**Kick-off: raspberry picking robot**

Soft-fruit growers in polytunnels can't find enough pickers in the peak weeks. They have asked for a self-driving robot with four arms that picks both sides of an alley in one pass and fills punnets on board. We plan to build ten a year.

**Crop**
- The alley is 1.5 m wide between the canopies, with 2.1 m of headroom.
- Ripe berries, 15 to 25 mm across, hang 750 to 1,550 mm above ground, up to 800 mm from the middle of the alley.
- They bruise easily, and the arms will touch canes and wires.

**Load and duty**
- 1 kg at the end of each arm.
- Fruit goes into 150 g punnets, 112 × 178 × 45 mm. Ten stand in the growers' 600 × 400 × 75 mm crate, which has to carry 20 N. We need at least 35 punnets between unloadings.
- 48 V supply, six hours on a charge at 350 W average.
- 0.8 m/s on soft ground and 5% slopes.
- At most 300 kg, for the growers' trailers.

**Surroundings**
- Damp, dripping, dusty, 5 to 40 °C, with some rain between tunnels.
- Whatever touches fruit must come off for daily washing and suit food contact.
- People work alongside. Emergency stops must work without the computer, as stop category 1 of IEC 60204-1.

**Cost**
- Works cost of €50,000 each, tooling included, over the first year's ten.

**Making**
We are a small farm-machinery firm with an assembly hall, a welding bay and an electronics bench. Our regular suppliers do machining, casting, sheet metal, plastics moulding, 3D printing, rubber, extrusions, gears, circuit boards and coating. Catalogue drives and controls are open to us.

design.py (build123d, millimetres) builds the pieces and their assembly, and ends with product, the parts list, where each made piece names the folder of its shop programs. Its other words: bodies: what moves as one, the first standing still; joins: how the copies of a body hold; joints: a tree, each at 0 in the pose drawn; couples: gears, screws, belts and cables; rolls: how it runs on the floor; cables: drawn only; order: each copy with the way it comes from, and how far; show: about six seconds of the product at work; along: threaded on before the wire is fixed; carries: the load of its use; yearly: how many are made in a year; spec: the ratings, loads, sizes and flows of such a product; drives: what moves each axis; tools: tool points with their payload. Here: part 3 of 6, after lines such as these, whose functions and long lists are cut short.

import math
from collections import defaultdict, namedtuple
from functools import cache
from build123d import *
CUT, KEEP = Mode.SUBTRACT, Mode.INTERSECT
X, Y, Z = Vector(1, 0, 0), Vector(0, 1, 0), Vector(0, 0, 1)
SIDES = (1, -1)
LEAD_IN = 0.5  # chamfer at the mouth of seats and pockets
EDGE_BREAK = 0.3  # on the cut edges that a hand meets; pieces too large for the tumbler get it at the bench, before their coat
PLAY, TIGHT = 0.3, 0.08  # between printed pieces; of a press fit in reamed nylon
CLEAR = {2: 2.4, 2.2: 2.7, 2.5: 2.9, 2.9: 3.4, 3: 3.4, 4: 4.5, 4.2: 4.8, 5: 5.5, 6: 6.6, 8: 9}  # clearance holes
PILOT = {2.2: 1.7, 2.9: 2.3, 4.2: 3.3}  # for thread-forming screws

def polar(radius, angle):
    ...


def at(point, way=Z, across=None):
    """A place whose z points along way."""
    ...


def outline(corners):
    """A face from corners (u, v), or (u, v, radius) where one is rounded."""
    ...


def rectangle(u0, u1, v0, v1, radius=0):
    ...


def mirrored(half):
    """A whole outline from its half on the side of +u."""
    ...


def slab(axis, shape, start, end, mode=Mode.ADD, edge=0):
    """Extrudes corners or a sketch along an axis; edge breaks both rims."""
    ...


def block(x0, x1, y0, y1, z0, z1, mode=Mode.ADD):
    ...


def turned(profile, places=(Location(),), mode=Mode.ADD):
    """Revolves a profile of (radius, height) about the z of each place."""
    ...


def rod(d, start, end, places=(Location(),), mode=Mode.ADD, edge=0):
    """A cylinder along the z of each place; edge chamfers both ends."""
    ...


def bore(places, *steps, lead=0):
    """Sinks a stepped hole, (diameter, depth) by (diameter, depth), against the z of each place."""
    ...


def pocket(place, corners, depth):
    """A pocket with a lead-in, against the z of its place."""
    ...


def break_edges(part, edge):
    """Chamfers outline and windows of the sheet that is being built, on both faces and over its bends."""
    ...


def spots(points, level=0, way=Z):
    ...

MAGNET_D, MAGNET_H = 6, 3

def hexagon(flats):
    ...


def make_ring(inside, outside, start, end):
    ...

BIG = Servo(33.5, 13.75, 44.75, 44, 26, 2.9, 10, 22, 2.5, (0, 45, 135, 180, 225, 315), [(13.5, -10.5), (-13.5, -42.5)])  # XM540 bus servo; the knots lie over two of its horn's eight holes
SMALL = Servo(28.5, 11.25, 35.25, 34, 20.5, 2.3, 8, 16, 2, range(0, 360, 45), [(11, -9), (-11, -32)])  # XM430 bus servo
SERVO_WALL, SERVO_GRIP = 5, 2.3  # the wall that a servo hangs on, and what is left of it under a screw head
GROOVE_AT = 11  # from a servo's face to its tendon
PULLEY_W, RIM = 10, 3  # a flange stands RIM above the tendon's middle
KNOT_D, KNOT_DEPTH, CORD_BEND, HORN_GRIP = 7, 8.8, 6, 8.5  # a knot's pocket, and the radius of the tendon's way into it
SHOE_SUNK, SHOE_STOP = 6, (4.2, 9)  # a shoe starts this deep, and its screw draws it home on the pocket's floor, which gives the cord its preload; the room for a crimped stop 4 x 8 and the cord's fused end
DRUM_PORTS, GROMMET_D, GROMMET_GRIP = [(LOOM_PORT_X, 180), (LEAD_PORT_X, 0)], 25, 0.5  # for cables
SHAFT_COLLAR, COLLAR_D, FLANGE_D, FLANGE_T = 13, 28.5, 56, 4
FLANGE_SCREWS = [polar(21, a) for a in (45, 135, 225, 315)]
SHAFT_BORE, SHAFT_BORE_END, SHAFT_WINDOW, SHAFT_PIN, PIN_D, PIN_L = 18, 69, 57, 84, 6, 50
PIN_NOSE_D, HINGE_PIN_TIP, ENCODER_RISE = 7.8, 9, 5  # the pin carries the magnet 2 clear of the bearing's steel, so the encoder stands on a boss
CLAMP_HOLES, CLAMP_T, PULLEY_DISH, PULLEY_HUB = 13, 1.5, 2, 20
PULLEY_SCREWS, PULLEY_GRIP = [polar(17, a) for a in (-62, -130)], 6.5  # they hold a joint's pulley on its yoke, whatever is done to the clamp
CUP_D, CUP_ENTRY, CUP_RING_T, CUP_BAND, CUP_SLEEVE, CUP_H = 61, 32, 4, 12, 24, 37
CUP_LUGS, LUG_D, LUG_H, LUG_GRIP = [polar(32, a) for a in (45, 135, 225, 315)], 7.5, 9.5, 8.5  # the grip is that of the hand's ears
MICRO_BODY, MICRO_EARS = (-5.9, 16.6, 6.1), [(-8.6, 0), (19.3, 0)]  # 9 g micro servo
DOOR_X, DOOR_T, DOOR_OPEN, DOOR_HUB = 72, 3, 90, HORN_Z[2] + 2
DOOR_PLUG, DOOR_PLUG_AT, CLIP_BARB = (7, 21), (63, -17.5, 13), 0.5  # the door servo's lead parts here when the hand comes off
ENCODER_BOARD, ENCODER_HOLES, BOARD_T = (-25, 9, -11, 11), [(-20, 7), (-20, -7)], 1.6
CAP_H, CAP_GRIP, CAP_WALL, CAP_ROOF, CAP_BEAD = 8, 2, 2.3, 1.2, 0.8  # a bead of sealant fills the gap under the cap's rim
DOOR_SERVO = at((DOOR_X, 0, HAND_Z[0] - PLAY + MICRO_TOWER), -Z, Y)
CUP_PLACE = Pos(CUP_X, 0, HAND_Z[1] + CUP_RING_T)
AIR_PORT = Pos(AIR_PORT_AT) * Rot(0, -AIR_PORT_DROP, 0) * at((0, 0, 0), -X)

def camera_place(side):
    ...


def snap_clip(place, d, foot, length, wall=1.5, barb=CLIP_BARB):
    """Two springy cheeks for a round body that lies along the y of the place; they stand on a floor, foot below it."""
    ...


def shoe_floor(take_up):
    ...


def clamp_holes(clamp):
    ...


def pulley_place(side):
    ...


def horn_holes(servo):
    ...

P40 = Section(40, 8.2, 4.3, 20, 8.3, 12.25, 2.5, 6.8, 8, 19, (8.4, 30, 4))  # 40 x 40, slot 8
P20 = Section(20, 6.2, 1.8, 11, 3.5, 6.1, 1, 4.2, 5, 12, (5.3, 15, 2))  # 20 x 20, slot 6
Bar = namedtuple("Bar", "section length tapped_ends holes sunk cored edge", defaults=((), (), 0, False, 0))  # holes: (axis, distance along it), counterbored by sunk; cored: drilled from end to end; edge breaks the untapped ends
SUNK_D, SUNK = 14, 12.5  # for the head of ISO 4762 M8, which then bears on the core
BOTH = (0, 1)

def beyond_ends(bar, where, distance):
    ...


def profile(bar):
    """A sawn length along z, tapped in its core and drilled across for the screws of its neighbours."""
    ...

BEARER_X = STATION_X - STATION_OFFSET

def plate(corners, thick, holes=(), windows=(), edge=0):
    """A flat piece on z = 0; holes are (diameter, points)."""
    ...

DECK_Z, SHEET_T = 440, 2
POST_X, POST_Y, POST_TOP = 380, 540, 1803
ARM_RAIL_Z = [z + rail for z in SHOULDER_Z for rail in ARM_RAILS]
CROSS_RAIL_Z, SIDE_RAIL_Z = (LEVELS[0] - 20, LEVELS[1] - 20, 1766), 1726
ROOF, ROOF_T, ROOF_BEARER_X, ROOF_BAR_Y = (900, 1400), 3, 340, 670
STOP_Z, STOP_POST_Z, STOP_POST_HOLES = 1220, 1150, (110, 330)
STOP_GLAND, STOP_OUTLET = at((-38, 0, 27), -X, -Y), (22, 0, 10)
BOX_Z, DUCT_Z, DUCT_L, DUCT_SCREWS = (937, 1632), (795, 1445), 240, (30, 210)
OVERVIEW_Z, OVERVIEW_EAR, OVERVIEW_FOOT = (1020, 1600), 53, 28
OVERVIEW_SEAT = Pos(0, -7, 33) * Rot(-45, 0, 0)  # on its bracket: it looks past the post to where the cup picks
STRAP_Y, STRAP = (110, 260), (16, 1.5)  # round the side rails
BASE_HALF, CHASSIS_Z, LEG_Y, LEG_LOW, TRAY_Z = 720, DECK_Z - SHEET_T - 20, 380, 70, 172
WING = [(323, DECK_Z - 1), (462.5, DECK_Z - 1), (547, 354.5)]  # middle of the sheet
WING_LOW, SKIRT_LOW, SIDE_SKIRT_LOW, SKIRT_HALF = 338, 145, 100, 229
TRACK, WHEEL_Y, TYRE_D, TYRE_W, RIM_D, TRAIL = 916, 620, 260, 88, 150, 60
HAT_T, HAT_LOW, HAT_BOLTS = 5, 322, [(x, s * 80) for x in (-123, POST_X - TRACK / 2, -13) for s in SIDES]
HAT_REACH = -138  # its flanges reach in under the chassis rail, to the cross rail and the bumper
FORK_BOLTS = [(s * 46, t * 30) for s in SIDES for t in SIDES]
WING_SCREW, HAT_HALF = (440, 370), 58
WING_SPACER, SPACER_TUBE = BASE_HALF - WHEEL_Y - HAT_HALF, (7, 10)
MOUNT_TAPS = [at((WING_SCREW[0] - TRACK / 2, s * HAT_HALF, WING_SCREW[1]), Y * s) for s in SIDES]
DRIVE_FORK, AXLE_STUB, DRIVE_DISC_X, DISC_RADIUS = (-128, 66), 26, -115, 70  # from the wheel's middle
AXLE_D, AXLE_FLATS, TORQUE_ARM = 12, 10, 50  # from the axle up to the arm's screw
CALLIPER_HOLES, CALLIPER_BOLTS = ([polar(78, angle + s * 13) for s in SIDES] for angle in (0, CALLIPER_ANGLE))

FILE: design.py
CONTROL_BOX, CONTROL_DEPTH, DOOR_LIP, BOX_T = (300, 200), 125, 20, 1.5
DOOR_PLAY, GASKET_T, GASKET_W, GASKET_SQUEEZE = 1.2, 3, 8, 1
CONTROL_INSIDE = [v / 2 - BOX_T - DOOR_PLAY for v in CONTROL_BOX]  # half sizes of the box, which the door slips over
CONTROL_Z, CONTROL_BACK = TRAY_Z + CONTROL_INSIDE[1], CONTROL_DEPTH - BASE_HALF - SHEET_T - DOOR_LIP
ISOLATOR_AT, GAUGE_AT, RESET_AT, PANEL_HOLE = (-68, 30), (-8, 49), (56, 28), 22.3  # 22 mm panel devices
CHARGE_AT = (40, 340)  # on the rear skirt
SLIDES = [(15, CHASSIS_Z), (-42, CHASSIS_Z - 30)]
SLIDE_RAIL, SLIDE_SCREW_X, SLIDE_BLOCK_T = Bar(P20, 300), 135, 5
SKIRT_TOP_SCREWS, SKIRT_LOW_SCREWS = [(s * 300, CHASSIS_Z) for s in SIDES], [(x, SKIRT_LOW + 11) for x in (-208, 0, 208)]
TRAY_HALF, TRAY_BOLTS = 226, [(s * 190, t * LEG_Y) for s in SIDES for t in SIDES]
BATTERY, SKID, BATTERY_BOLTS = (400, 330, 170), (30, 4), [(s * 180, t * 145) for s in SIDES for t in SIDES]  # it slides out on its skids, level with the hatch's sill
BATTERY_PLUG, BATTERY_SOCKET = (21, 47, 20, 45), at((175, -BATTERY[1] / 2, 120), -Y, X)  # width, height, length inside and outside; just behind the hatch
DECK_SCREWS, DECK_PORT = [(s * 280, t * (BASE_HALF - 20)) for s in SIDES for t in SIDES], rectangle(-110, 110, -22, 22, 20)
TRUNK_PORTS, STATION_PORTS = [(-80, -6), (80, 6), (0, 10), (-45, -8)], [(-64, -15), (-28, 15), (38, -14), (56, 15)]  # in the deck's grommet
GUSSET, GUSSET_T, GUSSET_BOLT = 40, 5, 20
# Two walls close the bay between tray, skirts and deck; their places are y and z
WALL_X, WALL_FLANGE = (TRAY_HALF, -TRAY_HALF - SHEET_T), 28
WALL_SCREWS, SILL_SCREWS = ([(y, SKIRT_LOW + 11) for y in ys] for ys in ((-620, 620), (-300, 0, 300)))  # those of the sill hold the hatch too
WALL_TOP_SCREWS = [(18, s * 300) for s in SIDES]
HATCH_WINDOW, HATCH_LAP = (-325, 325, TRAY_Z - 1, 380), 17
HATCH_SCREWS = [*[(s * 334, z) for s in SIDES for z in (205, 367)], (0, 389)]
WALL_GLAND, SCANNER_GLAND, ACTUATOR_AT, ACTUATOR, ACTUATOR_SCREWS = (670, 235), (385, 300), (470, 315), (70, 130, 60), [(0, s * 50) for s in SIDES]
SCANNER, SCANNER_SCREWS = (78, 54), [(s * 30, 0) for s in SIDES]
# Five scanners hang on brackets: two outside the front skirt, one outside the rear skirt, and one behind a slit in each side cover
SCANNER_Z, SCANNER_OFF, SCANNER_PORT, SCANNER_BOLTS = 230, 46, 16.5, [(s * 30, 42) for s in SIDES]  # its base's height; from its axis to the sheet; the hole for its socket
SCANNER_SLIT, SKIRT_GLAND = rectangle(-350, 350, SCANNER_Z - 56, SCANNER_Z - 26, 14), (-80, 300)
SIDE_SCANNER = Pos(WING[-1][0] - SHEET_T / 2 - SCANNER_OFF, 0, SCANNER_Z)
REAR_SCANNER = at((0, -BASE_HALF - SHEET_T - SCANNER_OFF, SCANNER_Z), Z, Y)
FRONT_SCANNER_X = 206  # between the control door and the castors' swing; its bracket's two screws pass on either side of the bay's wall
FRONT_SCANNERS, FRONT_GLANDS = [Pos(s * FRONT_SCANNER_X, 0, 0) * REAR_SCANNER for s in SIDES], [(s * 187, 345) for s in SIDES]

POST = Bar(P40, POST_TOP - DECK_Z, holes=[*[(X, z - DECK_Z) for z in CROSS_RAIL_Z], *[(Y, z - DECK_Z) for z in (*ARM_RAIL_Z, SIDE_RAIL_Z)]])
MIDDLE_POST = Bar(P40, SIDE_RAIL_Z - 20 - DECK_Z, BOTH)
CROSS_RAIL = Bar(P40, 2 * POST_X - 40, BOTH)
LEVEL_RAIL = CROSS_RAIL._replace(holes=[(X, POST_X - 20 + s * BEARER_X) for s in SIDES], sunk=SUNK)
ARM_RAIL = Bar(P40, 2 * POST_X + 40, edge=EDGE_BREAK)
BEARER = Bar(P40, 2 * POST_Y - 40, BOTH)
SIDE_RAIL = BEARER._replace(holes=[(Y, POST_Y - 20)])
CHASSIS_RAIL = Bar(P40, 2 * BASE_HALF - 80, BOTH, [*[(Y, BASE_HALF - 40 + y) for y in (-LEG_Y, 0, LEG_Y)], *[(X, BASE_HALF - 40 + s * POST_Y) for s in SIDES]])  # from bumper to bumper
BUMPER_RAIL = Bar(P40, 920, holes=[(X, 460 + s * POST_X) for s in SIDES], sunk=SUNK)
OUTRIGGER = Bar(P40, 55, cored=True)
LEG = Bar(P40, CHASSIS_Z - 20 - LEG_LOW, (1,), [(X, TRAY_Z + 20 - LEG_LOW)], edge=EDGE_BREAK)
ROOF_BEARER = Bar(P20, 2 * ROOF_BAR_Y + 20, holes=[*[(Y, ROOF_BAR_Y + 10 + s * (POST_Y + 40)) for s in SIDES], *[(X, ROOF_BAR_Y + 10 + s * ROOF_BAR_Y) for s in SIDES]], edge=EDGE_BREAK)
ROOF_BAR = Bar(P20, 2 * ROOF_BEARER_X - 20, BOTH)
STOP_POST = Bar(P20, 385, holes=[(X, z) for z in STOP_POST_HOLES], edge=EDGE_BREAK)
ROOF_BOLTS = [(s * ROOF_BEARER_X, t * (POST_Y + 40)) for s in SIDES for t in SIDES]
ROOF_SCREWS = [*[(s * ROOF_BEARER_X, 0) for s in SIDES], *[(x, s * ROOF_BAR_Y) for s in SIDES for x in (-305, 0, 305)]]

# Electrical units: size, and where they stand on the tray or in the control box
Unit = namedtuple("Unit", "size fins spots")
UNITS = {"Arm converter": Unit((95, 150, 50), 7, [(x, -272) for x in (-165, -55, 55, 165)]), "Converter 24 V": Unit((75, 140, 40), 5, [(s * 165, 272) for s in SIDES]),
         "Fuse block": Unit((85, 140, 40), 0, [(-60, 272)]), "Network switch": Unit((85, 130, 30), 0, [(60, 272)]),
         "Wheel driver": Unit((140, 150, 40), 9, [(-120, 540)]), "Computer": Unit((180, 200, 75), 11, [(100, 540)]),
         "Charge fuse": Unit((35, 80, 35), 0, [(-185, -460)]), "Servo relay": Unit((40, 60, 45), 0, [(x, -450) for x in (-135, -80, 80, 135)])}
BOX_UNITS = {"Contactor": Unit((55, 70, 70), 0, [(22, -45), (-40, -45)]), "Precharge unit": Unit((70, 50, 30), 0, [(10, 25)]),
             "Safety relay": Unit((68, 100, 75), 0, [(103, -20)]), "Main fuse": Unit((35, 80, 35), 0, [(-105, -45)])}
TERMINAL_STEP = 12  # at both ends of a unit
ARM_BOX, ARM_BOX_WALL, ARM_BOX_EAR, LID_T = (90, 105, 74), 3, 62, 3
ARM_BOARD, ARM_BOARD_Z = (80, 78), 36
ARM_BOARD_HOLES = [(s * 35.5, t * 34.5) for s in SIDES for t in SIDES]
LID_SCREWS = [(s * 39.5, t * 47) for s in SIDES for t in SIDES]
PUMP_X, PUMP_D, PUMP_L, VALVE_X, VALVE_D, VALVE_L, AIR_Z, BARB_L = -16, 24, 46, 16, 15, 46, 17, 5
GAUGE_PORT_Y = 15
PLUG_AT, GLAND_AT = (-18, 56), (20, 56)
VENT_AT, TUBE_GROMMET_D, LID_GASKET_T, LID_SQUEEZE = (0, 19), 7, 2, 0.6  # the pump draws and the valve vents through a membrane
AIR_OUTLET = at((VALVE_X, ARM_BOX[1] / 2, AIR_Z), Y)
SUPPLY_SOCKET, BUS_SOCKET, GAUGE_CHIP, PUMP_PADS, VALVE_PADS = (4, -27), (-12, -34), (28, 2), (PUMP_X, 34), (VALVE_X, -15)  # on the board
PAD_PITCH = 4.2  # between the two wires of the pump, and of the valve
SERVO_SOCKETS, SERVO_BUS_SOCKETS, SENSOR_SOCKETS = [(-24.5, y) for y in (22, 11, 0, -11, -22)], [(-15.5, y) for y in (22, 11)], [(x, 28) for x in (-4, 10)]


def unit_holes(unit):
    return [(0, s * (unit.size[1] / 2 - 12)) for s in SIDES]


def unit_screws(units):
    return [(x + u, y + v) for unit in units.values() for x, y in unit.spots for u, v in unit_holes(unit)]


# ================================================================ tower
def make_post():
    return profile(POST)


def make_middle_post():
    return profile(MIDDLE_POST)


def make_cross_rail():
    return profile(CROSS_RAIL)


def make_level_rail():
    return profile(LEVEL_RAIL)


def make_arm_rail():
    return profile(ARM_RAIL)


def make_bearer():
    return profile(BEARER)


def make_side_rail():
    return profile(SIDE_RAIL)


def make_roof_bearer():
    return profile(ROOF_BEARER)


def make_roof_bar():
    return profile(ROOF_BAR)


def make_stop_post():
    return profile(STOP_POST)


def make_roof(edge=EDGE_BREAK):
    return plate(rectangle(-ROOF[0] / 2, ROOF[0] / 2, -ROOF[1] / 2, ROOF[1] / 2, 8), ROOF_T, [(CLEAR[5], ROOF_BOLTS), (CLEAR[4], ROOF_SCREWS)], edge=edge)


def make_gusset(bolt):
    """Stands on z = 0, against x = 0; bolt is the screw of its upright leg."""
    with BuildPart() as part:
        slab("y", [(0, 0), (GUSSET, 0), (GUSSET, 18, 6), (18, GUSSET, 6), (0, GUSSET)], -18, 18)
        block(GUSSET_T, GUSSET, -14, 14, GUSSET_T, GUSSET, CUT)
        bore([Pos(GUSSET_BOLT, 0, GUSSET_T)], (CLEAR[6], GUSSET_T))
        bore([at((GUSSET_T, 0, GUSSET_BOLT), X)], (CLEAR[bolt], GUSSET_T))
    return part.part


def make_stop_box():
    with BuildPart() as part:
        slab("z", rectangle(-38, 38, -38, 38, 5), 0, 55, edge=1.5)
        bore([Pos(0, 0, 55)], (22.2, 12))
        bore(spots([(s * 29, 0) for s in SIDES], 55), (10, 52), (CLEAR[5], 55))
        bore(spots([(s * 30, t * 30) for s in SIDES for t in SIDES], 55), (6, 2))
    return part.part


def make_stop_gland():
    """An elbow under the box; z = 0 lies on the box, and the cable leaves along x."""
    with BuildPart() as part:
        slab("z", hexagon(24), 0, 4)
        turned([(0, 4), (9, 4), (9, 17, 6), (0, 17)])
        rod(11, 0, STOP_OUTLET[0], [at((0, 0, STOP_OUTLET[2]), X)], edge=1)
    return part.part


def make_mushroom():
    with BuildPart() as part:
        turned([(0, 43), (11, 43), (11, 68), (20, 70), (20, 78, 4), (9, 82, 10), (0, 82)])
    return part.part


def make_duct():
    """Along x, with its back on z = 0."""
    with BuildPart() as part:
        slab("x", rectangle(-15, 15, 0, 25, 1), 0, DUCT_L)
        block(0, DUCT_L, -13.5, 13.5, 2, 23.5, CUT)
        with Locations(*[(x, 0, 13) for x in range(15, DUCT_L, 21)]):
            Box(9, 30, 12, mode=CUT)
        bore(spots([(x, 0) for x in DUCT_SCREWS], 25), (11, 23), (CLEAR[5], 25))
    return part.part


def make_overview_camera():
    """Long side along x, its foot on z = 0, looking along y."""
    with BuildPart() as part:
        slab("y", rectangle(-45, 45, 0, 25, 11), -12, 13)
        block(-60, 60, -8, 8, 0, 3)
        bore([at((x, 13, 12.5), Y) for x in (-32, -15, 18, 32)], (9, 1))
        bore(spots([(s * OVERVIEW_EAR, 0) for s in SIDES], 3), (CLEAR[4.2], 3))
    return part.part


def make_camera_bracket():
    """z = 0 lies on the post."""
    high, low = ((OVERVIEW_SEAT * Pos(0, y, 0)).position for y in (-10, 10))
    with BuildPart() as part:
        slab("z", rectangle(-OVERVIEW_EAR - 7, OVERVIEW_EAR + 7, -18, 10, 2), 0, 3)
        for s in SIDES:
            slab("x", [(-16, 3), (6, 3), (low.Y, low.Z), (high.Y, high.Z), (-18, high.Z - 4), (-18, 10)], s * OVERVIEW_EAR - 6, s * OVERVIEW_EAR + 6)
        block(-15, 15, -3.8, 3.8, -1.5, 0)  # key in the post's slot
        bore(spots([(s * OVERVIEW_FOOT, 0) for s in SIDES], 3), (CLEAR[5], 3))
        bore([OVERVIEW_SEAT * Pos(s * OVERVIEW_EAR, 0, 0) for s in SIDES], (PILOT[4.2], 11))
    return part.part


def make_strap():
    """Round a 40 profile that runs along z."""
    half = P40.size / 2
    with BuildPart() as part:
        for grow, mode in ((STRAP[1], Mode.ADD), (0, CUT)):
            slab("z", rectangle(-half - grow, half + grow, -half - grow, half + grow, P40.corner + grow), 0, STRAP[0], mode)
    return part.part


# ================================================================ an arm's box
def make_arm_box():
    """Its back lies on z = 0, and its -x side on the post."""
    w, h, depth, t = ARM_BOX[0] / 2, ARM_BOX[1] / 2, ARM_BOX[2], ARM_BOX_WALL
    rim = depth - LID_GASKET_T + LID_SQUEEZE
    with BuildPart() as part:
        slab("z", rectangle(-w, w, -h, h, 4), 0, rim)
        slab("x", rectangle(-ARM_BOX_EAR - 8, ARM_BOX_EAR + 8, 8, 28, 5), -w, 3 - w)
        slab("z", rectangle(t - w, w - t, t - h, h - t, 2), t, depth, CUT)
        rod(9, 1, rim, spots(LID_SCREWS))
        rod(4.8, 1, depth, spots(LID_SCREWS))  # the lid stops on these, inside its gasket
        rod(7, 1, ARM_BOARD_Z, spots(ARM_BOARD_HOLES))
        for x, d in ((PUMP_X, PUMP_D), (VALVE_X, VALVE_D)):
            snap_clip(Pos(x, 0, AIR_Z), d, AIR_Z - 1, 16)
        bore([AIR_OUTLET], (TUBE_GROMMET_D, t))
        bore(spots(LID_SCREWS, depth), (PILOT[2.9], 12))
        bore(spots(ARM_BOARD_HOLES, ARM_BOARD_Z), (PILOT[2.9], 10))
        bore([at((3 - w, s * ARM_BOX_EAR, 18), X) for s in SIDES], (CLEAR[5], 3))
        bore([at((w, *spot), X) for spot in (PLUG_AT, GLAND_AT, VENT_AT)], (20.4, t))
    return part.part


def make_arm_box_lid():
    w, h, t = ARM_BOX[0] / 2, ARM_BOX[1] / 2, ARM_BOX_WALL
    with BuildPart() as part:
        slab("z", rectangle(-w, w, -h, h, 4), 0, LID_T, edge=0.8)
        slab("z", rectangle(t + PLAY - w, w - t - PLAY, 12 - h, h - 12, 2), -3.5, 1, edge=LEAD_IN)
        slab("z", rectangle(t + 2.5 - w, w - t - 2.5, 14 - h, h - 14, 1), -3.5, 0, CUT)
        bore(spots(LID_SCREWS, LID_T), (CLEAR[2.9], LID_T))
    return part.part


def make_lid_gasket():
    """Stuck under the lid; the box's rim sinks into it."""
    w, h, t = ARM_BOX[0] / 2, ARM_BOX[1] / 2, ARM_BOX_WALL
    return plate(rectangle(-w, w, -h, h, 4), LID_GASKET_T, windows=[rectangle(t - w, w - t, t - h, h - t, 2)])


def make_box_vent():
    with BuildPart() as part:
        turned([(7, -9), (10, -9), (10, 0), (12.5, 0), (12.5, 4), (11, 4), (11, 10, 2), (0, 10), (0, 8), (7, 8)])
        rod(3, 0, 12, [at((0, 0, 6), way) for way in (X, Y, -X, -Y)], CUT)  # the membrane behind these is left out
    return part.part


def make_grommet(hole, wall, inside):
    """z = 0 is the wall's outside."""
    r, neck, lip = inside / 2, (hole + GROMMET_GRIP) / 2, hole / 2 + 2.5
    with BuildPart() as part:
        turned([(r, -wall - 1.5, 1), (lip, -wall - 1.5), (lip, -wall), (neck, -wall), (neck, 0), (lip, 0), (lip, 1.5, 1), (r, 1.5, 1)])
    return part.part


def make_arm_board():
    return plate(rectangle(-ARM_BOARD[0] / 2, ARM_BOARD[0] / 2, -ARM_BOARD[1] / 2, ARM_BOARD[1] / 2, 2), BOARD_T, [(3.2, ARM_BOARD_HOLES), (5, [(VALVE_X, GAUGE_PORT_Y)])])


def make_air_pump():
    with BuildPart() as part:
        rod(PUMP_D, -PUMP_L / 2, PUMP_L / 2, [at((0, 0, 0), Y)], edge=0.8)
        rod(3, -PUMP_L / 2 - BARB_L, 0, [at((0, 0, 0), Y)])
    return part.part


def make_air_valve():
    """Air goes through along y; the barb on top is for the pressure sensor, and the hole underneath is the vent."""
    with BuildPart() as part:
        rod(VALVE_D, -VALVE_L / 2, VALVE_L / 2, [at((0, 0, 0), Y)], edge=0.8)
        rod(3, -VALVE_L / 2 - BARB_L, VALVE_L / 2 + BARB_L, [at((0, 0, 0), Y)])
        rod(2, 0, VALVE_D / 2 + BARB_L, [Pos(0, GAUGE_PORT_Y, 0)])
        bore([at((0, -GAUGE_PORT_Y, -VALVE_D / 2), -Z)], (2, 3))
    return part.part


def make_trunk_plug():
    with BuildPart() as part:
        turned([(7, -9), (10, -9), (10, 0), (13, 0), (13, 4), (11, 4), (11, 8), (14, 8), (14, 22), (10, 22), (10, 34), (12, 34), (12, 48, 2), (8, 56), (6, 56), (6, 30), (7, 30)])
    return part.part


def make_lead_gland():
    with BuildPart() as part:
        turned([(8, -9), (10, -9), (10, 0), (12.5, 0), (12.5, 4), (10, 4), (10, 7), (12, 7), (12, 18, 3), (8, 20)])
    return part.part


def make_ring_nut(d):
    with BuildPart() as part:
        slab("z", hexagon(d + 5), 0, 4)
        rod(d, 0, 4, mode=CUT)
    return part.part


# ================================================================ base
def make_chassis_rail():
    return profile(CHASSIS_RAIL)


def make_outrigger():
    return profile(OUTRIGGER)


def make_bumper_rail():
    return profile(BUMPER_RAIL)


def make_leg():
    return profile(LEG)


def make_slide_rail():
    return profile(SLIDE_RAIL)


def folded(middle, thick):
    """The section of a sheet along its middle line; each bend has an inside radius of one thickness."""
    ways = [(Vector(b) - Vector(a)).normalized() for a, b in zip(middle, middle[1:])]
    sides = []
    for s in SIDES:
        corners = []
        for spot, a, b in zip(middle, [ways[0], *ways], [*ways, ways[-1]]):
            mitre, turn = Z.cross(a + b) / (1 + a.dot(b)), a.cross(b).Z
            p = Vector(spot) + mitre * (s * thick / 2)
            corners.append((p.X, p.Y, 0 if abs(turn) < 1e-6 else thick if turn * s > 0 else 2 * thick))
        sides.append(corners)
    return sides[0] + sides[1][::-1]


def pan(half_x, half_y, deep, thick, welded=False):
    """A sheet on z = 0 with its four edges folded up; to be welded, they meet at their inner edges."""
    for axis, half, other in (("y", half_x, half_y), ("x", half_y, half_x)):
        u, reach = half - thick / 2, other - thick - 0.2
        slab(axis, folded([(-u, deep), (-u, thick / 2), (u, thick / 2), (u, deep)], thick), 2 * thick - other, other - 2 * thick)
        if welded:  # the beads, which also fill the reliefs, are left out
            for s in SIDES:
                slab(axis, rectangle(s * (half - thick), s * half, 3 * thick, deep), -reach, reach)


CLINCH_HOLE = {4: 5.4, 5: 6.4}
CONTROL_FEET = [(s * 100, 50 - BASE_HALF) for s in SIDES]


def make_tray(edge=EDGE_BREAK):
    """Upside down: z = 0 is its upper face."""
    with BuildPart() as part:
        pan(TRAY_HALF, BASE_HALF, TRAY_Z - SKIRT_LOW - 1, SHEET_T)
        for d, points in ((8, BATTERY_BOLTS), (6, TRAY_BOLTS), (4, unit_screws(UNITS)), (5, CONTROL_FEET)):
            bore(spots([(-x, y) for x, y in points], SHEET_T), (CLEAR[d], SHEET_T))
        bore([at((x, s * BASE_HALF, TRAY_Z - z), Y * s) for x, z in SKIRT_LOW_SCREWS for s in SIDES], (CLINCH_HOLE[5], SHEET_T))
        bore([at((s * TRAY_HALF, y, TRAY_Z - z), X * s) for y, z in WALL_SCREWS + SILL_SCREWS for s in SIDES], (CLINCH_HOLE[5], SHEET_T))
        if edge:
            chamfer([e for e in part.edges().group_by(Axis.Z)[-1] if e.length > 2 * SHEET_T], edge)  # the rims of its four flanges
    return part.part


def make_bay_wall(edge=EDGE_BREAK):
    """Lies flat here: x along the robot, y up. Its edges and notches are bedded in sealant."""
    low, top, end, t = SKIRT_LOW + 1, DECK_Z - SHEET_T, BASE_HALF - 0.5, SHEET_T / 2
    with BuildPart() as part:
        slab("z", rectangle(-end, end, low, top - 0.5), 0, SHEET_T)
        block(-POST_Y, POST_Y, top - 20, top, 0, SHEET_T, CUT)
        slab("x", folded([(top - 20, t), (top - t, t), (top - t, WALL_FLANGE)], SHEET_T), -POST_Y, POST_Y)
        for s in SIDES:
            for y, z0, z1 in ((LEG_Y, low, TRAY_Z + 40.5), (POST_Y, top - 40.5, top), (BASE_HALF - 20, top - 40.5, top)):
                block(s * y - 20.5, s * y + 20.5, z0, z1, 0, WALL_FLANGE, CUT)
        slab("z", rectangle(*HATCH_WINDOW, 10), 0, SHEET_T, CUT)
        for d, points in ((CLEAR[5], WALL_SCREWS + SILL_SCREWS), (CLINCH_HOLE[5], HATCH_SCREWS), (20.4, [WALL_GLAND, SCANNER_GLAND]), (CLEAR[4], [(ACTUATOR_AT[0], ACTUATOR_AT[1] + v) for _, v in ACTUATOR_SCREWS])):
            bore(spots(points, SHEET_T), (d, SHEET_T))
        bore([at((y, top, out), Y) for out, y in WALL_TOP_SCREWS], (CLINCH_HOLE[5], SHEET_T))
        if edge:
            break_edges(part, edge)
    return part.part


def make_bay_hatch(edge=EDGE_BREAK):
    y0, y1, _, top = HATCH_WINDOW
    return plate(rectangle(y0 - HATCH_LAP, y1 + HATCH_LAP, SKIRT_LOW + 1, top + HATCH_LAP, 8), SHEET_T, [(CLEAR[5], HATCH_SCREWS + SILL_SCREWS)], edge=edge)


def make_scanner():
    """Its sealed base lies on z = 0, and its socket passes through the sheet that it hangs on."""
    r, high = SCANNER[0] / 2, SCANNER[1]
    with BuildPart() as part:
        turned([(0, -14), (8, -14), (8, 0), (r, 0), (r, 28, 2), (r - 5, 28), (r - 8, high, 4), (0, high)])
        bore(spots(SCANNER_SCREWS, 0, -Z), (4, 8))
    return part.part


def make_scanner_bracket():
    """The scanner hangs under z = 0, on the z axis."""
    t, half = SHEET_T / 2, SCANNER[0] / 2 + 6
    with BuildPart() as part:
        slab("y", folded([(-half, t), (SCANNER_OFF - t, t), (SCANNER_OFF - t, 56)], SHEET_T), -half, half)
        slab("z", rectangle(-half, 2 * half, -half, half, 12), 0, 56, KEEP)
        bore([Pos(0, 0, SHEET_T)], (SCANNER_PORT, SHEET_T))
        bore(spots([(0, y) for y, _ in SCANNER_SCREWS], SHEET_T), (CLEAR[4], SHEET_T))
        bore(scanner_bolts(), (CLINCH_HOLE[5], SHEET_T))
    return part.part


def scanner_bolts(out=0, way=X):
    return [at((SCANNER_OFF + out, y, z), way) for y, z in SCANNER_BOLTS]


def make_battery():
    """A closed case with no bare pole: two skids, a sunk handle in each end, and a socket."""
    (w, d, h), (wide, high, deep, _) = BATTERY, BATTERY_PLUG
    with BuildPart() as part:
        slab("x", rectangle(-d / 2, d / 2, SKID[1], h, 5), -w / 2, w / 2)
        for s in SIDES:
            y = s * BATTERY_BOLTS[0][1]
            slab("y", mirrored([(w / 2 - 10, 0), (w / 2, SKID[1])]), y - SKID[0] / 2, y + SKID[0] / 2)
            slab("x", rectangle(-65, 65, h - 90, h - 15, 10), s * (w / 2 - 45), s * w / 2, CUT)
            rod(14, -65, 65, [at((s * (w / 2 - 8), 0, h - 50), Y)])
        bore(spots(BATTERY_BOLTS, 0, -Z), (8, 14))
        pocket(BATTERY_SOCKET, rectangle(-(wide + PLAY) / 2, (wide + PLAY) / 2, -(high + PLAY) / 2, (high + PLAY) / 2), deep)
    return part.part


def make_battery_plug():
    wide, high, deep, out = BATTERY_PLUG
    with BuildPart() as part:
        slab("z", rectangle(-wide / 2, wide / 2, -high / 2, high / 2, 2), -deep, out, edge=1)
        for s in SIDES:
            rod(30, -wide, wide, [at((0, s * (high / 2 + 11), out / 2), X)], CUT)  # for the fingers
    return part.part


def make_unit(unit):
    w, d, h = unit.size
    with BuildPart() as part:
        slab("z", rectangle(-w / 2, w / 2, -d / 2, d / 2, 3), 0, h)
        if unit.fins:
            with Locations(*[(w / (unit.fins + 1) * (k + 1) - w / 2, 0, h) for k in range(unit.fins)]):
                Box(w / (unit.fins + 1) - 3, d, 24, mode=CUT)
        for s in SIDES:
            block(-w / 2, w / 2, s * (d / 2 - TERMINAL_STEP), s * d / 2, h - TERMINAL_STEP, h, CUT)
        bore(spots(unit_holes(unit), 0, -Z), (4, 8))
    return part.part


GUSSET_BOLTS = [spot for s in SIDES for spot in ((POST_X + 20 + GUSSET_BOLT, s * POST_Y), (POST_X, s * (POST_Y + 20 + GUSSET_BOLT)))]
DECK_WALL_SCREWS = [(x + out, y) for x in WALL_X for out, y in WALL_TOP_SCREWS]
COVER_SCREWS = [(x, s * y) for s in SIDES for x, y in ((POST_X + 40, BASE_HALF - 20), (POST_X + 70, POST_Y))]


def deck_outline(seam=0):
    """The deck alone lies under the posts and their gussets, so that the side covers come off."""
    edge, end = POST_X + 11 + seam, BASE_HALF + SHEET_T + 5 * seam
    pads = [(-20 - POST_Y, 41, 21 + GUSSET), *[(y, 21, 21) for y in (-LEG_Y, 0, LEG_Y)], (POST_Y + 20, 41, 21 + GUSSET)]  # middle, half length, reach from the posts' line
    half = [(x, y + s * (length + seam), 2) for y, length, reach in pads for x, s in ((edge, -1), (POST_X + reach + seam, -1), (POST_X + reach + seam, 1), (edge, 1))]
    return mirrored([(edge, -end, 2), *half, (edge, end, 2)])


def make_deck(edge=EDGE_BREAK):
    holes = [(CLEAR[6], GUSSET_BOLTS), (CLEAR[8], [(POST_X, 0)]), (P40.washer[1] + 2, [(POST_X, s * LEG_Y) for s in SIDES])]
    return plate(deck_outline(), SHEET_T, [(CLEAR[6], DECK_SCREWS), (CLEAR[5], DECK_WALL_SCREWS), *[(d, mirrored(points)) for d, points in holes]], [DECK_PORT], edge)


def make_deck_grommet():
    """Its skin closes round each cable."""
    with BuildPart() as part:
        x0, y0, r = DECK_PORT[0]
        for grow, z0, z1, mode in ((4, -2, 0, Mode.ADD), (0, 0, SHEET_T, Mode.ADD), (4, SHEET_T, SHEET_T + 2, Mode.ADD), (-2, -2, SHEET_T, CUT)):
            slab("z", rectangle(x0 - grow, grow - x0, y0 - grow, grow - y0, r + grow), z0, z1, mode)
        for d, points in ((TRUNK_D, TRUNK_PORTS), (STATION_CABLE_D, STATION_PORTS)):
            bore(spots(points, SHEET_T + 2), (d, 2))
    return part.part


def make_side_cover(edge=EDGE_BREAK):
    """Four screws hold it, and its scanner unplugs; behind it lies the hatch to the battery, the fuses and the converters."""
    end, x = BASE_HALF + SHEET_T, WING[-1][0]
    with BuildPart() as part:
        slab("y", folded([*WING, (x, SIDE_SKIRT_LOW)], SHEET_T), -end, end)
        for s in SIDES:  # the wheel arches
            slab("x", [(s * 380, SIDE_SKIRT_LOW), (s * 440, WING_LOW, 25), (s * end, WING_LOW), (s * end, SIDE_SKIRT_LOW)], x - 5, x + 5, CUT)
        slab("x", SCANNER_SLIT, x - 5, x + 5, CUT)
        bore([SIDE_SCANNER * bolt for bolt in scanner_bolts(SHEET_T)], (CLEAR[5], SHEET_T))
        slab("z", deck_outline(1), DECK_Z - SHEET_T, DECK_Z, CUT)
        bore(spots(COVER_SCREWS, DECK_Z), (CLEAR[6], SHEET_T))
        if edge:
            break_edges(part, edge)
    return part.part


def make_wing_end():
    (x0, top), (x1, _), (x2, z2) = WING
    return plate([(x0, WING_LOW, 2), (x2 - 1.2, WING_LOW, 2), (x2 - 1.2, z2 - 0.6, 3), (x1 - 0.6, top - 1.2, 3), (x0, top - 1.2, 2)], SHEET_T, [(CLEAR[6], [WING_SCREW])])


def make_wing_spacer():
    return make_ring(*SPACER_TUBE, 0, WING_SPACER)


def skirt(edge, holes=(), windows=()):
    half, top = WING[0][0] - 3, DECK_Z - SHEET_T
    corners = mirrored([(SKIRT_HALF, SKIRT_LOW, 6), (SKIRT_HALF, 234, 25), (half, 318, 25), (half, top, 2)])
    return plate(corners, SHEET_T, [(CLEAR[6], SKIRT_TOP_SCREWS), (CLEAR[5], SKIRT_LOW_SCREWS), *holes], windows, edge)


def make_front_skirt(edge=EDGE_BREAK):
    w, h = CONTROL_BOX[0] / 2 - 1, CONTROL_BOX[1] / 2 - 1
    slots = [rectangle(-108, 108, z - 2.75, z + 2.75, 2.7) for _, z in SLIDES]
    holes = [(CLEAR[4], [(s * SLIDE_SCREW_X, SLIDES[1][1]) for s in SIDES]), (20.4, FRONT_GLANDS), (CLEAR[5], [(s * FRONT_SCANNER_X + x, SCANNER_Z + z) for s in SIDES for x, z in SCANNER_BOLTS])]
    return skirt(edge, holes, [rectangle(-w, w, CONTROL_Z - h, CONTROL_Z + h, 1), *slots])


def make_rear_skirt(edge=EDGE_BREAK):
    return skirt(edge, [(PANEL_HOLE, [CHARGE_AT]), (20.4, [SKIRT_GLAND]), (CLEAR[5], [(x, SCANNER_Z + z) for x, z in SCANNER_BOLTS])])


def make_charging_socket():
    with BuildPart() as part:
        turned([(0, -30), (11, -30), (11, 0), (16, 0), (16, 4), (14, 4), (14, 16, 2), (0, 16)])
    return part.part


def make_slide_block():
    return plate(rectangle(-13, 13, -13, 13, 2), SLIDE_BLOCK_T, [(CLEAR[4] + 0.5, [(0, 0)])])


CONTROL_PORTS = [(x, 72) for x in (-95, -55, -15, 25, 65)]
DOOR_SCREW_Z = CONTROL_DEPTH - 12


def make_control_box():
    """Its back lies on z = 0."""
    w, h = CONTROL_INSIDE
    with BuildPart() as part:
        pan(w, h, CONTROL_DEPTH - BOX_T - GASKET_T + GASKET_SQUEEZE, BOX_T, welded=True)
        bore(spots(unit_screws(BOX_UNITS), BOX_T), (CLEAR[4], BOX_T))
        bore(spots(CONTROL_PORTS, BOX_T), (20.4, BOX_T))
        bore([at((x, -h, CONTROL_BACK - y), -Y) for x, y in CONTROL_FEET], (CLINCH_HOLE[5], BOX_T))
        bore([at((s * w, 0, DOOR_SCREW_Z), X * s) for s in SIDES], (CLINCH_HOLE[4], BOX_T))
    return part.part


def make_control_door():
    """Its face lies on z = 0, so x is mirrored."""
    w, h = (v / 2 for v in CONTROL_BOX)
    with BuildPart() as part:
        pan(w, h, DOOR_LIP, BOX_T, welded=True)
        bore(spots([(-x, y) for x, y in (ISOLATOR_AT, GAUGE_AT, RESET_AT)], BOX_T), (PANEL_HOLE, BOX_T))
        bore([at((s * w, 0, CONTROL_DEPTH - DOOR_SCREW_Z), X * s) for s in SIDES], (CLEAR[4], BOX_T))
    return part.part


def make_door_gasket():
    """Stuck into the door; the box's rim sinks into it."""
    w, h = (v + DOOR_PLAY / 2 for v in CONTROL_INSIDE)
    return plate(rectangle(-w, w, -h, h, 1), GASKET_T, windows=[rectangle(GASKET_W - w, w - GASKET_W, GASKET_W - h, h - GASKET_W, 2)])


def make_clinch_nut(d):
    outside = {4: 7.9, 5: 8.7}[d]
    with BuildPart() as part:
        turned([(d / 2, -0.9), (CLINCH_HOLE[d] / 2, -0.9), (CLINCH_HOLE[d] / 2, 0), (outside / 2, 0), (outside / 2, 2), (d / 2, 2)])
    return part.part


def make_isolator_plate():
    with BuildPart() as part:
        slab("z", rectangle(-31, 31, -32, 32, 4), 0, 6, edge=1)
        rod(22, -14, 0)
        bore([Pos(0, 0, 6)], (8.1, 14))
    return part.part


def make_isolator_knob():
    with BuildPart() as part:
        rod(8, -7.8, 7)
        rod(36, 6.3, 16, edge=1.5)
        slab("z", [(-6, 18, 3), (-6, -32, 3), (6, -32, 3), (6, 18, 3)], 8, 32, edge=1)
    return part.part


def make_isolator_block():
    with BuildPart() as part:
        rod(56, -70, 0, edge=2)
        bore([Location()], (22, 14))
    return part.part


def make_gauge():
    with BuildPart() as part:
        slab("z", rectangle(-24, 24, -15, 15, 12), 0, 5, edge=1)
        rod(22, -25, 0)
        slab("z", rectangle(-15, 15, -7, 7, 2), 4, 5, CUT)
    return part.part


def make_reset_button():
    with BuildPart() as part:
        turned([(0, -35), (11, -35), (11, 0), (14, 0), (14, 5), (11.5, 6), (11.5, 13, 4), (0, 13)])
    return part.part


# ================================================================ wheels
# A wheel's frame: origin on the ground under the middle of its mount, x outward.
def make_wheel_mount():
    top, half = CHASSIS_Z - 20 - HAT_T / 2, HAT_HALF - HAT_T / 2
    low = HAT_LOW + HAT_T / 2
    with BuildPart() as part:
        slab("x", folded(mirrored([(98, top), (half, top), (half, low)]), HAT_T), HAT_REACH, 68)
        slab("y", [(-68, low - 5), (-68, low + 18), (HAT_REACH, top - 25), (HAT_REACH, low - 5)], -100, 100, CUT)
        slab("y", [(68, low + 18), (32, top - 20), (32, top + 5), (68, top + 5)], -100, 100, CUT)
        bore(spots(HAT_BOLTS, top + HAT_T / 2), (CLEAR[6], HAT_T))
        bore(spots(FORK_BOLTS, HAT_LOW + HAT_T), (CLEAR[8], HAT_T))
        bore(MOUNT_TAPS, (6, HAT_T))
    return part.part


def make_castor_plate():
    with BuildPart() as part:
        slab("z", rectangle(-66, 66, -46, 46, 10), HAT_LOW - 5, HAT_LOW)
        turned([(0, HAT_LOW - 5), (42, HAT_LOW - 5), (42, HAT_LOW - 13, 2), (36, HAT_LOW - 16), (8, HAT_LOW - 16), (8, HAT_LOW - 21.2), (0, HAT_LOW - 21.2)])
        slab("z", hexagon(24), HAT_LOW - 36, HAT_LOW - 21.2)  # the kingpin's nut
        bore(spots(FORK_BOLTS, HAT_LOW), (CLEAR[8], 5))
    return part.part

def make_castor_fork():
    top, axle = HAT_LOW - 16.1, TYRE_D / 2
    with BuildPart() as part:
        slab("y", mirrored([(54, axle - 20), (64, axle + 40, 80), (64, top, 42)]), -45, TRAIL + 25)
        slab("y", mirrored([(49, axle - 20), (59, axle + 40, 75), (59, top - 5, 37)]), -45, TRAIL + 25, CUT)
        slab("x", [(-44, top + 1), (-44, top - 41, 30), (TRAIL - 16, axle - 18, 14), (TRAIL + 20, axle - 18, 14), (TRAIL + 20, axle + 60, 60), (44, top + 1)], -70, 70, KEEP)
        rod(16.2, top - 6, top, mode=CUT)
        across = [at((0, TRAIL, axle), X)]
        rod(12, -70, 70, across)
        for s in SIDES:
            rod(20, s * 40.2, s * 55, across)
            add(Solid.extrude(outline(hexagon(19)).face(), Z * 10).moved(at((s * 56, TRAIL, axle), X * s)))
    return part.part


def make_castor_wheel():
    """Along z, as all that turns with a tyre."""
    r = RIM_D / 2
    half = [(6.05, 40), (18, 40), (18, 14), (r - 12, 4), (r - 4, 30), (r + 5, 36), (r + 5, 33), (r, 30)]
    with BuildPart() as part:
        turned([*half, *[(u, -v) for u, v in half[::-1]]])
    return part.part


def make_tyre():
    r, w, rim = TYRE_D / 2, TYRE_W / 2, RIM_D / 2
    half = [(rim, 30), (rim + 5, 33), (rim + 24, w, 20), (r - 12, w - 1, 14), (r - 4, 26), (r - 7, 25), (r - 6, 21), (r - 2.5, 22), (r - 0.5, 10), (r - 4, 10), (r - 4, 7), (r, 7)]
    with BuildPart() as part:
        turned([*half, *[(c[0], -c[1], *c[2:]) for c in half[::-1]]])
        with Locations(*[Rot(0, 0, 15 * k + 7.5 * (s > 0)) * Pos(r - 1.5, 0, s * 27) * Rot(25 * s, 0, 0) for k in range(24) for s in SIDES]):
            Box(9, 4, 36, mode=CUT)
    return part.part


FORK_FACES = [at((x + s * HAT_T, 0, TYRE_D / 2), X * s, Z) for x, s in zip(DRIVE_FORK, (-1, 1))]
FORK_TAPS = [face * Pos(TORQUE_ARM, 0, 0) for face in FORK_FACES]


def make_drive_fork():
    x0, x1 = DRIVE_FORK[0] - HAT_T / 2, DRIVE_FORK[1] + HAT_T / 2
    top, axle = HAT_LOW - HAT_T / 2, TYRE_D / 2
    knee = 45  # folded in two steps, so that the other leg clears the brake's ram
    neck = [(46, top + 5), (46, top - knee - 20, 20)]
    with BuildPart() as part:
        slab("y", folded([(x0, axle - 80), (x0, top - knee), (x0 + knee, top), (x1, top), (x1, axle - 18)], HAT_T), -90, 90)
        slab("x", mirrored([*neck, (90, axle - 10, 10), (74, axle - 70, 8), (44, axle - 70, 8), (22, axle - 30, 6)][::-1]), x0 - 5, x1 + 5, KEEP)
        for s in SIDES:
            slab("x", [(s * 46, top - 40), (s * 22, axle - 20), (s * 95, axle - 20), (s * 95, top - 40)], x1 - 5, x1 + 5, CUT)
        slab("x", mirrored([(5.1, axle - 40), (5.1, axle + 3.4), (2, axle + 6.1)]), x0 - 5, x1 + 5, CUT)  # takes the axle's flats
        bore(spots(FORK_BOLTS, HAT_LOW), (CLEAR[8], HAT_T))
        bore([at((x0 - HAT_T / 2, s * u, axle + v), -X) for u, v in CALLIPER_BOLTS for s in SIDES], (CLEAR[6], HAT_T))
        bore(FORK_TAPS, (6, HAT_T))
    return part.part


def make_torque_arm():
    """Hard plate that is closed round the axle's flats; it takes the motor's reaction, and keeps the axle in its slot."""
    with BuildPart() as part:
        with BuildSketch():
            add(outline([(-16, -17, 12), (TORQUE_ARM + 11, -10, 8), (TORQUE_ARM + 11, 10, 8), (-16, 17, 12)]))
            with Locations((TORQUE_ARM, 0)):
                Circle(CLEAR[6] / 2, mode=CUT)
        extrude(amount=HAT_T)
        with BuildSketch():
            Circle(AXLE_D / 2 + 0.15)
            Rectangle(2 * AXLE_D, AXLE_FLATS + 0.1, mode=KEEP)
        extrude(amount=HAT_T, mode=CUT)
    return part.part


def make_brake_actuator():
    """Its back lies on z = 0. The Bowden cable leaves toward -y, and the lever on its face frees the brake by hand."""
    w, h, deep = ACTUATOR
    with BuildPart() as part:
        slab("y", [(-w / 2, 0), (w / 2, 0), (w / 2, deep, 20), (-w / 2, deep, 20)], -h / 2, h / 2, edge=1.5)
        rod(12, 0, 14, [at((0, -h / 2, deep / 2), -Y)])
        slab("x", [(45, deep), (45, deep + 12, 3), (-45, deep + 12), (-45, deep + 7), (30, deep + 7), (30, deep)], -7, 7)  # drawn fixed
        bore(spots(ACTUATOR_SCREWS, 0, -Z), (4, 8))
    return part.part


DISC_BOLTS = [polar(22, a) for a in range(0, 360, 60)]  # the six-bolt standard of brake discs, M5 on a 44 circle


def make_hub_stator():
    x0, x1 = DRIVE_FORK
    with BuildPart() as part:
        rod(AXLE_D, x0 - AXLE_STUB, x1 + AXLE_STUB)
        block(-AXLE_FLATS / 2, AXLE_FLATS / 2, -AXLE_D, AXLE_D, x0 - AXLE_STUB, x1 + AXLE_STUB, KEEP)
        rod(20, x0, x1)
        rod(128, -22, 22)
    return part.part


def make_hub_rotor():
    r, disc = RIM_D / 2, DRIVE_DISC_X + 1
    with BuildPart() as part:
        turned([(10.05, disc - 3), (17, disc - 3), (17, disc), (28, disc), (28, disc + 10), (20, disc + 14), (20, -44), (r - 8, -34), (r + 5, -36), (r + 5, -33), (r, -30),
                (r, 30), (r + 5, 33), (r + 5, 36), (r - 8, 34), (20, 44), (10.05, 44), (10.05, 23), (65, 23), (65, -23), (10.05, -23)])
        bore(spots(DISC_BOLTS, disc, -Z), (5, 10))
    return part.part


def make_brake_disc():
    windows = [[polar(r, a + 120 * k) for r, a in ((31, 20), (54, 25), (54, 60), (54, 95), (31, 100), (33, 60))] for k in range(3)]
    with BuildPart() as part:
        rod(2 * DISC_RADIUS, DRIVE_DISC_X - 1, DRIVE_DISC_X + 1)
        for window in windows:
            slab("z", window, DRIVE_DISC_X - 1, DRIVE_DISC_X + 1, CUT)
        rod(34.2, DRIVE_DISC_X - 1, DRIVE_DISC_X + 1, mode=CUT)
        bore(spots(DISC_BOLTS, DRIVE_DISC_X + 1), (CLEAR[5], 2))
    return part.part


def make_calliper():
    """On +x of the axle, with z along it."""
    face = DRIVE_FORK[0]
    with BuildPart() as part:
        slab("z", [(54, -18, 6), (86, -27, 6), (90, 0, 30), (86, 27, 6), (54, 18, 6)], face, DRIVE_DISC_X + 10)
        rod(32, DRIVE_DISC_X + 10, DRIVE_DISC_X + 22, [Pos(70, 0, 0)], edge=2)
        block(40, DISC_RADIUS + 1.5, -30, 30, DRIVE_DISC_X - 1.4, DRIVE_DISC_X + 1.4, CUT)
        bore(spots(CALLIPER_HOLES, face, -Z), (6, 10))
    return part.part


# ================================================================ putting it together
Frame = namedtuple("Frame", "body place")  # what moves as one, and where its coordinates lie
FIXED = Frame("frame", Location())
places = defaultdict(list)
bodies = {"frame": []}
joins, joints, couples, drives, tools, cables = [], [], [], [], [], []
SCREWS = {"Cap": "ISO4762 M", "Button": "ISO7380 M", "Countersunk": "ISO10642 M", "Tapping": "TAPPING "}
screw_sizes = {}  # every screw in a metal thread is set with medium threadlocker; those through acrylic, which it would crack, have a dry nylon patch instead


def numbers(vector):
    return [round(v, 5) for v in vector]


def point(frame, spot):
    return numbers((frame.place * Pos(spot)).position)


def heading(frame, way):
    return numbers((frame.place * Pos(way)).position - frame.place.position)


def normal(place):
    return Plane(place).z_dir


def shifted(frame, place):
    return Frame(frame.body, frame.place * place)


def new_copy(frame, piece, place=Location()):
    places[piece].append(frame.place * place)
    name = f"{piece}-{len(places[piece])}"
    bodies.setdefault(frame.body, []).append(name)
    return name


def screw_piece(kind, d, length):
    piece = f"{kind} screw {'M' * (kind != 'Tapping')}{d}x{length}"
    screw_sizes[piece] = f"{SCREWS[kind]}{d}x{length}"
    return piece


def joint(name, parent, place, axis, kind="hinge", pose=0, limits=None, **more):
    """A joint at a place of its parent, set to its pose; gives the frame that it moves."""
    seat = shifted(parent, place)
    entry = {"name": name, "type": kind, "on": parent.body, "moves": name, "at": point(seat, (0, 0, 0)), "axis": heading(seat, axis), **more}
    if limits:
        entry["range"] = [limits[0] - pose, limits[1] - pose]
    joints.append(entry)
    return Frame(name, seat.place * (Location((0, 0, 0), axis, pose) if kind == "hinge" else Pos(axis * pose)))


class Bench:
    """A subassembly: it places its copies, and keeps the order in which they go in."""

    def __init__(self, name):
        self.name, self.steps = name, []
        self.way_out = []  # further moves to the open, while work goes on inside the tower

    def step(self, names, frame, way, travel=60, **more):
        """way is the side that they come from, or a list of moves from their place outward."""
        if not self.steps or way is None:
            how = {}
        elif isinstance(way, list):
            how = {"path": [heading(frame, move) for move in way]}
        elif self.way_out:
            how = {"path": [heading(frame, way * travel), *self.way_out]}
        else:
            how = {"from": heading(frame, way), "travel": travel}
        self.steps.append({"put": names, **how, **more})
        return names

    def put(self, frame, piece, place=Location(), way=None, travel=60, join=None, **more):
        name = new_copy(frame, piece, place)
        self.step([name], frame, None if "in_place" in more else way or normal(place), travel, **more)
        if join:
            joins.append([name, *join])
        return name

    def several(self, frame, piece, where, travel=60, join=None):
        """Small parts that each come along their own z; those of one direction go in together."""
        batches = defaultdict(list)
        for place in where:
            batches[tuple(numbers(normal(place)))].append(new_copy(frame, piece, place))
        for way, names in batches.items():
            self.step(names, frame, Vector(way), travel)
            joins.extend([name, *join] for name in names if join)
        return [name for names in batches.values() for name in names]

    def screws(self, frame, kind, d, length, where):
        return self.several(frame, screw_piece(kind, d, length), where, length + 3)

    def bar(self, frame, piece, bar, middle, along, way, across=None, travel=60):
        """A length of profile about its middle; gives its place."""
        place = at(Vector(middle) - along * bar.length / 2, along, across)
        self.put(frame, piece, place, way, travel)
        return place

    def through_screws(self, frame, section, where, length=None):
        """Button screws through a profile, each on a washer that lies at one of the places."""
        self.several(frame, f"Slot washer M{section.thread}", where, 10)
        self.screws(frame, "Button", section.thread, length or (60 if section is P40 else 30), [place * Pos(0, 0, section.washer[2]) for place in where])

    def end_screws(self, frame, bar, where):
        """Screws through the neighbours into the tapped ends of bars."""
        self.through_screws(frame, bar.section, beyond_ends(bar, where, bar.section.size))

    def slot_nuts(self, frame, section, d, where):
        """Hammer nuts drop into a slot that runs along each place's x, and turn a quarter."""
        for place in where:
            turn = {"at": point(frame, place.position), "axis": heading(frame, normal(place)), "angle": 90}
            self.step([new_copy(frame, f"Slot {section.slot:.0f} nut M{d}", place)], frame, normal(place), 12, turn=turn)

    def slot_screws(self, frame, d, length, grip, where, kind="Button"):
        self.screws(frame, kind, d, length, [place * Pos(0, 0, grip) for place in where])

    def unit(self, frame, way, travel, *parts):
        """The parts (frame, piece, place) of one bought unit, which go in together."""
        return self.step([new_copy(*part) for part in parts], frame, way, travel)

    def add(self, other, frame, way, travel=60):
        """Brings in a subassembly that was built aside."""
        first = not self.steps
        self.steps.append({"group": other.name, "steps": other.steps})
        self.steps.append({"put": ["@" + other.name]}) if first else self.step(["@" + other.name], frame, way, travel)

    def bearing(self, size, frame, place, housing, turning, way=None, fit="press"):
        """A ball bearing whose z = 0 face lies at the mouth of its seat; gives the inner ring."""
        seat = frame.place * place * Rot(180, 0, 0)
        outer = new_copy(Frame(frame.body, seat), f"Bearing {size} outer ring")
        inner = new_copy(Frame(turning.body, seat), f"Bearing {size} inner ring")
        self.step([outer, inner], frame, way or normal(place), 12)
        joins.append([outer, housing, fit])
        return inner

    def encoder(self, frame, place, way=None, screw=("Tapping", 2.2, 9.5)):
        capped = Bench(f"encoder {len(places['Encoder cap']) + 1}")
        capped.put(frame, "Encoder board", place * at((0, 0, BOARD_T), -Z, X))
        cap = capped.put(frame, "Encoder cap", place, travel=15)
        self.add(capped, frame, way or normal(place))
        self.screws(frame, *screw, [place * p for p in spots(ENCODER_HOLES, BOARD_T + CAP_GRIP)])
        self.put(frame, "Encoder seal", place, join=(cap, "glue"), in_place="poured")

    def magnet(self, frame, place, shaft):
        self.put(frame, "Encoder magnet", place * Pos(0, 0, -MAGNET_H), travel=20, join=(shaft, "glue"))

    def inserts(self, frame, d, where, host, travel=25):
        self.several(frame, f"Insert M{d}", where, travel, (host, "press"))

    def shoe_inserts(self, frame, where, take_up, pulley):
        self.inserts(frame, 3, [place * Pos(0, 0, -shoe_floor(take_up)) for place in where], pulley, shoe_floor(take_up) + 12)

    def shoes(self, frame, where, take_up):
        """Each shoe comes from the bench with its two runs of cord, and goes in from the rim; its screw is run home once they are knotted."""
        seats = [place * Pos(0, 0, -SHOE_SUNK - take_up.travel) for place in where]
        self.several(frame, "Tension shoe", seats, 24 + take_up.travel)
        self.screws(frame, "Button", 3, take_up.screw, seats)

    def tendon_motor(self, name, frame, place, kind, pulley, way=None, ears=None):
        """A servo; gives what its pulley and its tendon need to know of it."""
        servo = SMALL if kind == "Wrist servo" else BIG
        rotor = joint(name, frame, place, Z)
        pair = self.step([new_copy(frame, f"{kind} case", place), new_copy(rotor, f"{kind} horn")], frame, way or -normal(place), 70)
        self.screws(frame, "Cap", 2.5, 6, [place * p for p in spots(ears or servo.ears, SERVO_GRIP)])
        return name, pair, rotor, servo, pulley

    def motor_pulley(self, motor):
        *_, rotor, servo, pulley = motor
        copy = self.put(rotor, pulley, travel=20)
        self.screws(rotor, "Cap", servo.horn_screw, 8, spots(horn_holes(servo), HORN_GRIP))
        self.screws(rotor, "Button", 3, 16, [Pos(0, 0, GROOVE_AT + PULLEY_W / 2)])
        return copy

    def tendon(self, frame, piece, motor, pulley, servo, centre, driven, wheel):
        """Winds a tendon from a motor's pulley to the wheel of the driven joint, whose axis passes through centre."""
        way, spot = normal(servo), (servo * Pos(0, 0, GROOVE_AT)).position
        middle = Vector(centre) + way * (spot - Vector(centre)).dot(way)
        cord = self.put(frame, piece, at(middle, way, spot - middle), in_place="wound")
        couples.append({"follows": motor[0], "drive": driven, "between": [pulley, wheel], "belt": cord})

    def micro_servo(self, name, frame, place, limits, **more):
        output = joint(name, frame, place, Z, limits=limits, **more)
        pair = self.step([new_copy(frame, "Micro servo case", place), new_copy(output, "Micro servo output")], frame, -normal(place), 40)
        self.screws(frame, "Tapping", 2.2, 6.5, [place * p for p in spots(MICRO_EARS, -2.5, -Z)])
        self.put(output, "Micro servo horn", travel=10)
        drives.append({"joint": name, "by": pair, "rated": 0.05, "peak": 0.18, "speed": 500})
        return output


def copies(piece, shape):
    return [place * shape for place in places[piece]]


# ---------------------------------------------------------------- an arm
RATINGS = {"Swing servo": (1.5, 7.3, 318), "Arm servo": (2.1, 10.6, 180), "Wrist servo": (0.8, 4.1, 276)}  # N m rated, N m stalled, degrees a second at 12 V


def tendon_drive(name, motors, kind, ratio):
    """Both servos of a pair pull either way. The cord is elastic and stiffens as it stretches: the joint yields, and less when they are turned against each other."""
    rated, peak, speed = RATINGS[kind]
    drives.append({"joint": name, "by": motors[0][1], "rated": round(2 * rated * ratio, 1), "peak": round(2 * peak * ratio, 1), "speed": round(speed / ratio)})


def joint_shaft(bench, frame, place, host):
    """Screws a joint shaft's flange to its printed link."""
    floor = place * at((0, 0, -SHAFT_COLLAR - FLANGE_T))
    bench.inserts(frame, 4, [floor * p for p in spots(FLANGE_SCREWS)], host)
    shaft = bench.put(frame, "Joint shaft", place, travel=20)
    bench.screws(frame, "Cap", 4, 12, [floor * p for p in spots(FLANGE_SCREWS, FLANGE_T)])
    return shaft


def cross_pin(bench, frame, place, shaft, hub):
    pin = bench.put(frame, "Cross pin", place * at((-PIN_L / 2, 0, SHAFT_PIN), X), join=(shaft, "press"))
    joins.append([pin, hub, "press"])


def hinge_side(bench, frame, side, yoke, ring, pulley, clamp):
    """One side of elbow or wrist: the pin through the yoke into its bearing, then the pulley over it."""
    axis, face = at((0, 0, 0), Y * side, X), pulley_place(side)
    if side > 0:
        aside = Bench(f"{frame.body} pin")
        pin = aside.put(frame, "Hinge pin", axis)
        aside.magnet(frame, axis * at((0, 0, HINGE_PIN_TIP), -Z), pin)
        bench.add(aside, frame, Y * side, 30)
    else:
        pin = bench.put(frame, "Hinge pin", axis, travel=30)
    joins.extend([[pin, yoke, "press"], [ring, pin, "glue"]])  # retaining compound on the journal, so that only the yoke's cheek takes the press
    wheel = bench.put(frame, pulley, face, travel=15)
    dish = PULLEY_W - PULLEY_DISH
    bench.screws(frame, "Tapping", 2.9, 13, [face * p for p in spots(PULLEY_SCREWS, PULLEY_GRIP)])
    bench.inserts(frame, 3, [face * p for p in spots(clamp_holes(clamp), dish)], wheel, 10)
    bench.put(frame, "Tendon clamp", face * Pos(clamp[0], 0, dish) * Rot(0, 0, clamp[1]), travel=10)
    bench.screws(frame, "Cap", 3, 8, [face * p for p in spots(clamp_holes(clamp), dish + CLAMP_T)])
    return wheel


def build_hand(name, hand):
    bench = Bench(f"{name} hand")
    body = bench.put(hand, "Hand")
    door = bench.micro_servo(f"{name} door", hand, DOOR_SERVO, (0, DOOR_OPEN))
    bench.put(door, "Cup door", travel=15)
    bench.screws(door, "Cap", 2, 8, [Pos(0, 0, DOOR_HUB)])
    bench.put(hand, "Door plug", Pos(DOOR_PLUG_AT), travel=25, join=(body, "snap"))
    cup = shifted(hand, CUP_PLACE)
    bench.put(cup, "Cup ring")
    sleeve = Bench(f"{name} sleeve")
    sleeve.put(cup, "Cup sleeve")
    sleeve.put(cup, "Membrane", in_place="opened")
    bench.add(sleeve, cup, Z)
    shell = Bench(f"{name} cup")
    wall = shell.put(cup, "Cup")
    shell.inserts(cup, 5, [AIR_PORT], wall, 10)
    shell.inserts(cup, 3, spots(CUP_LUGS, 0, -Z), wall, 10)
    shell.put(cup, "Air fitting", AIR_PORT, travel=10)
    bench.add(shell, cup, Z)
    bench.screws(cup, "Cap", 3, 18, spots(CUP_LUGS, -CUP_RING_T - LUG_GRIP, -Z))
    for s in SIDES:
        bench.put(hand, "Gripper camera", camera_place(s), -normal(camera_place(s)), 30, (body, "snap"))
    return bench, body
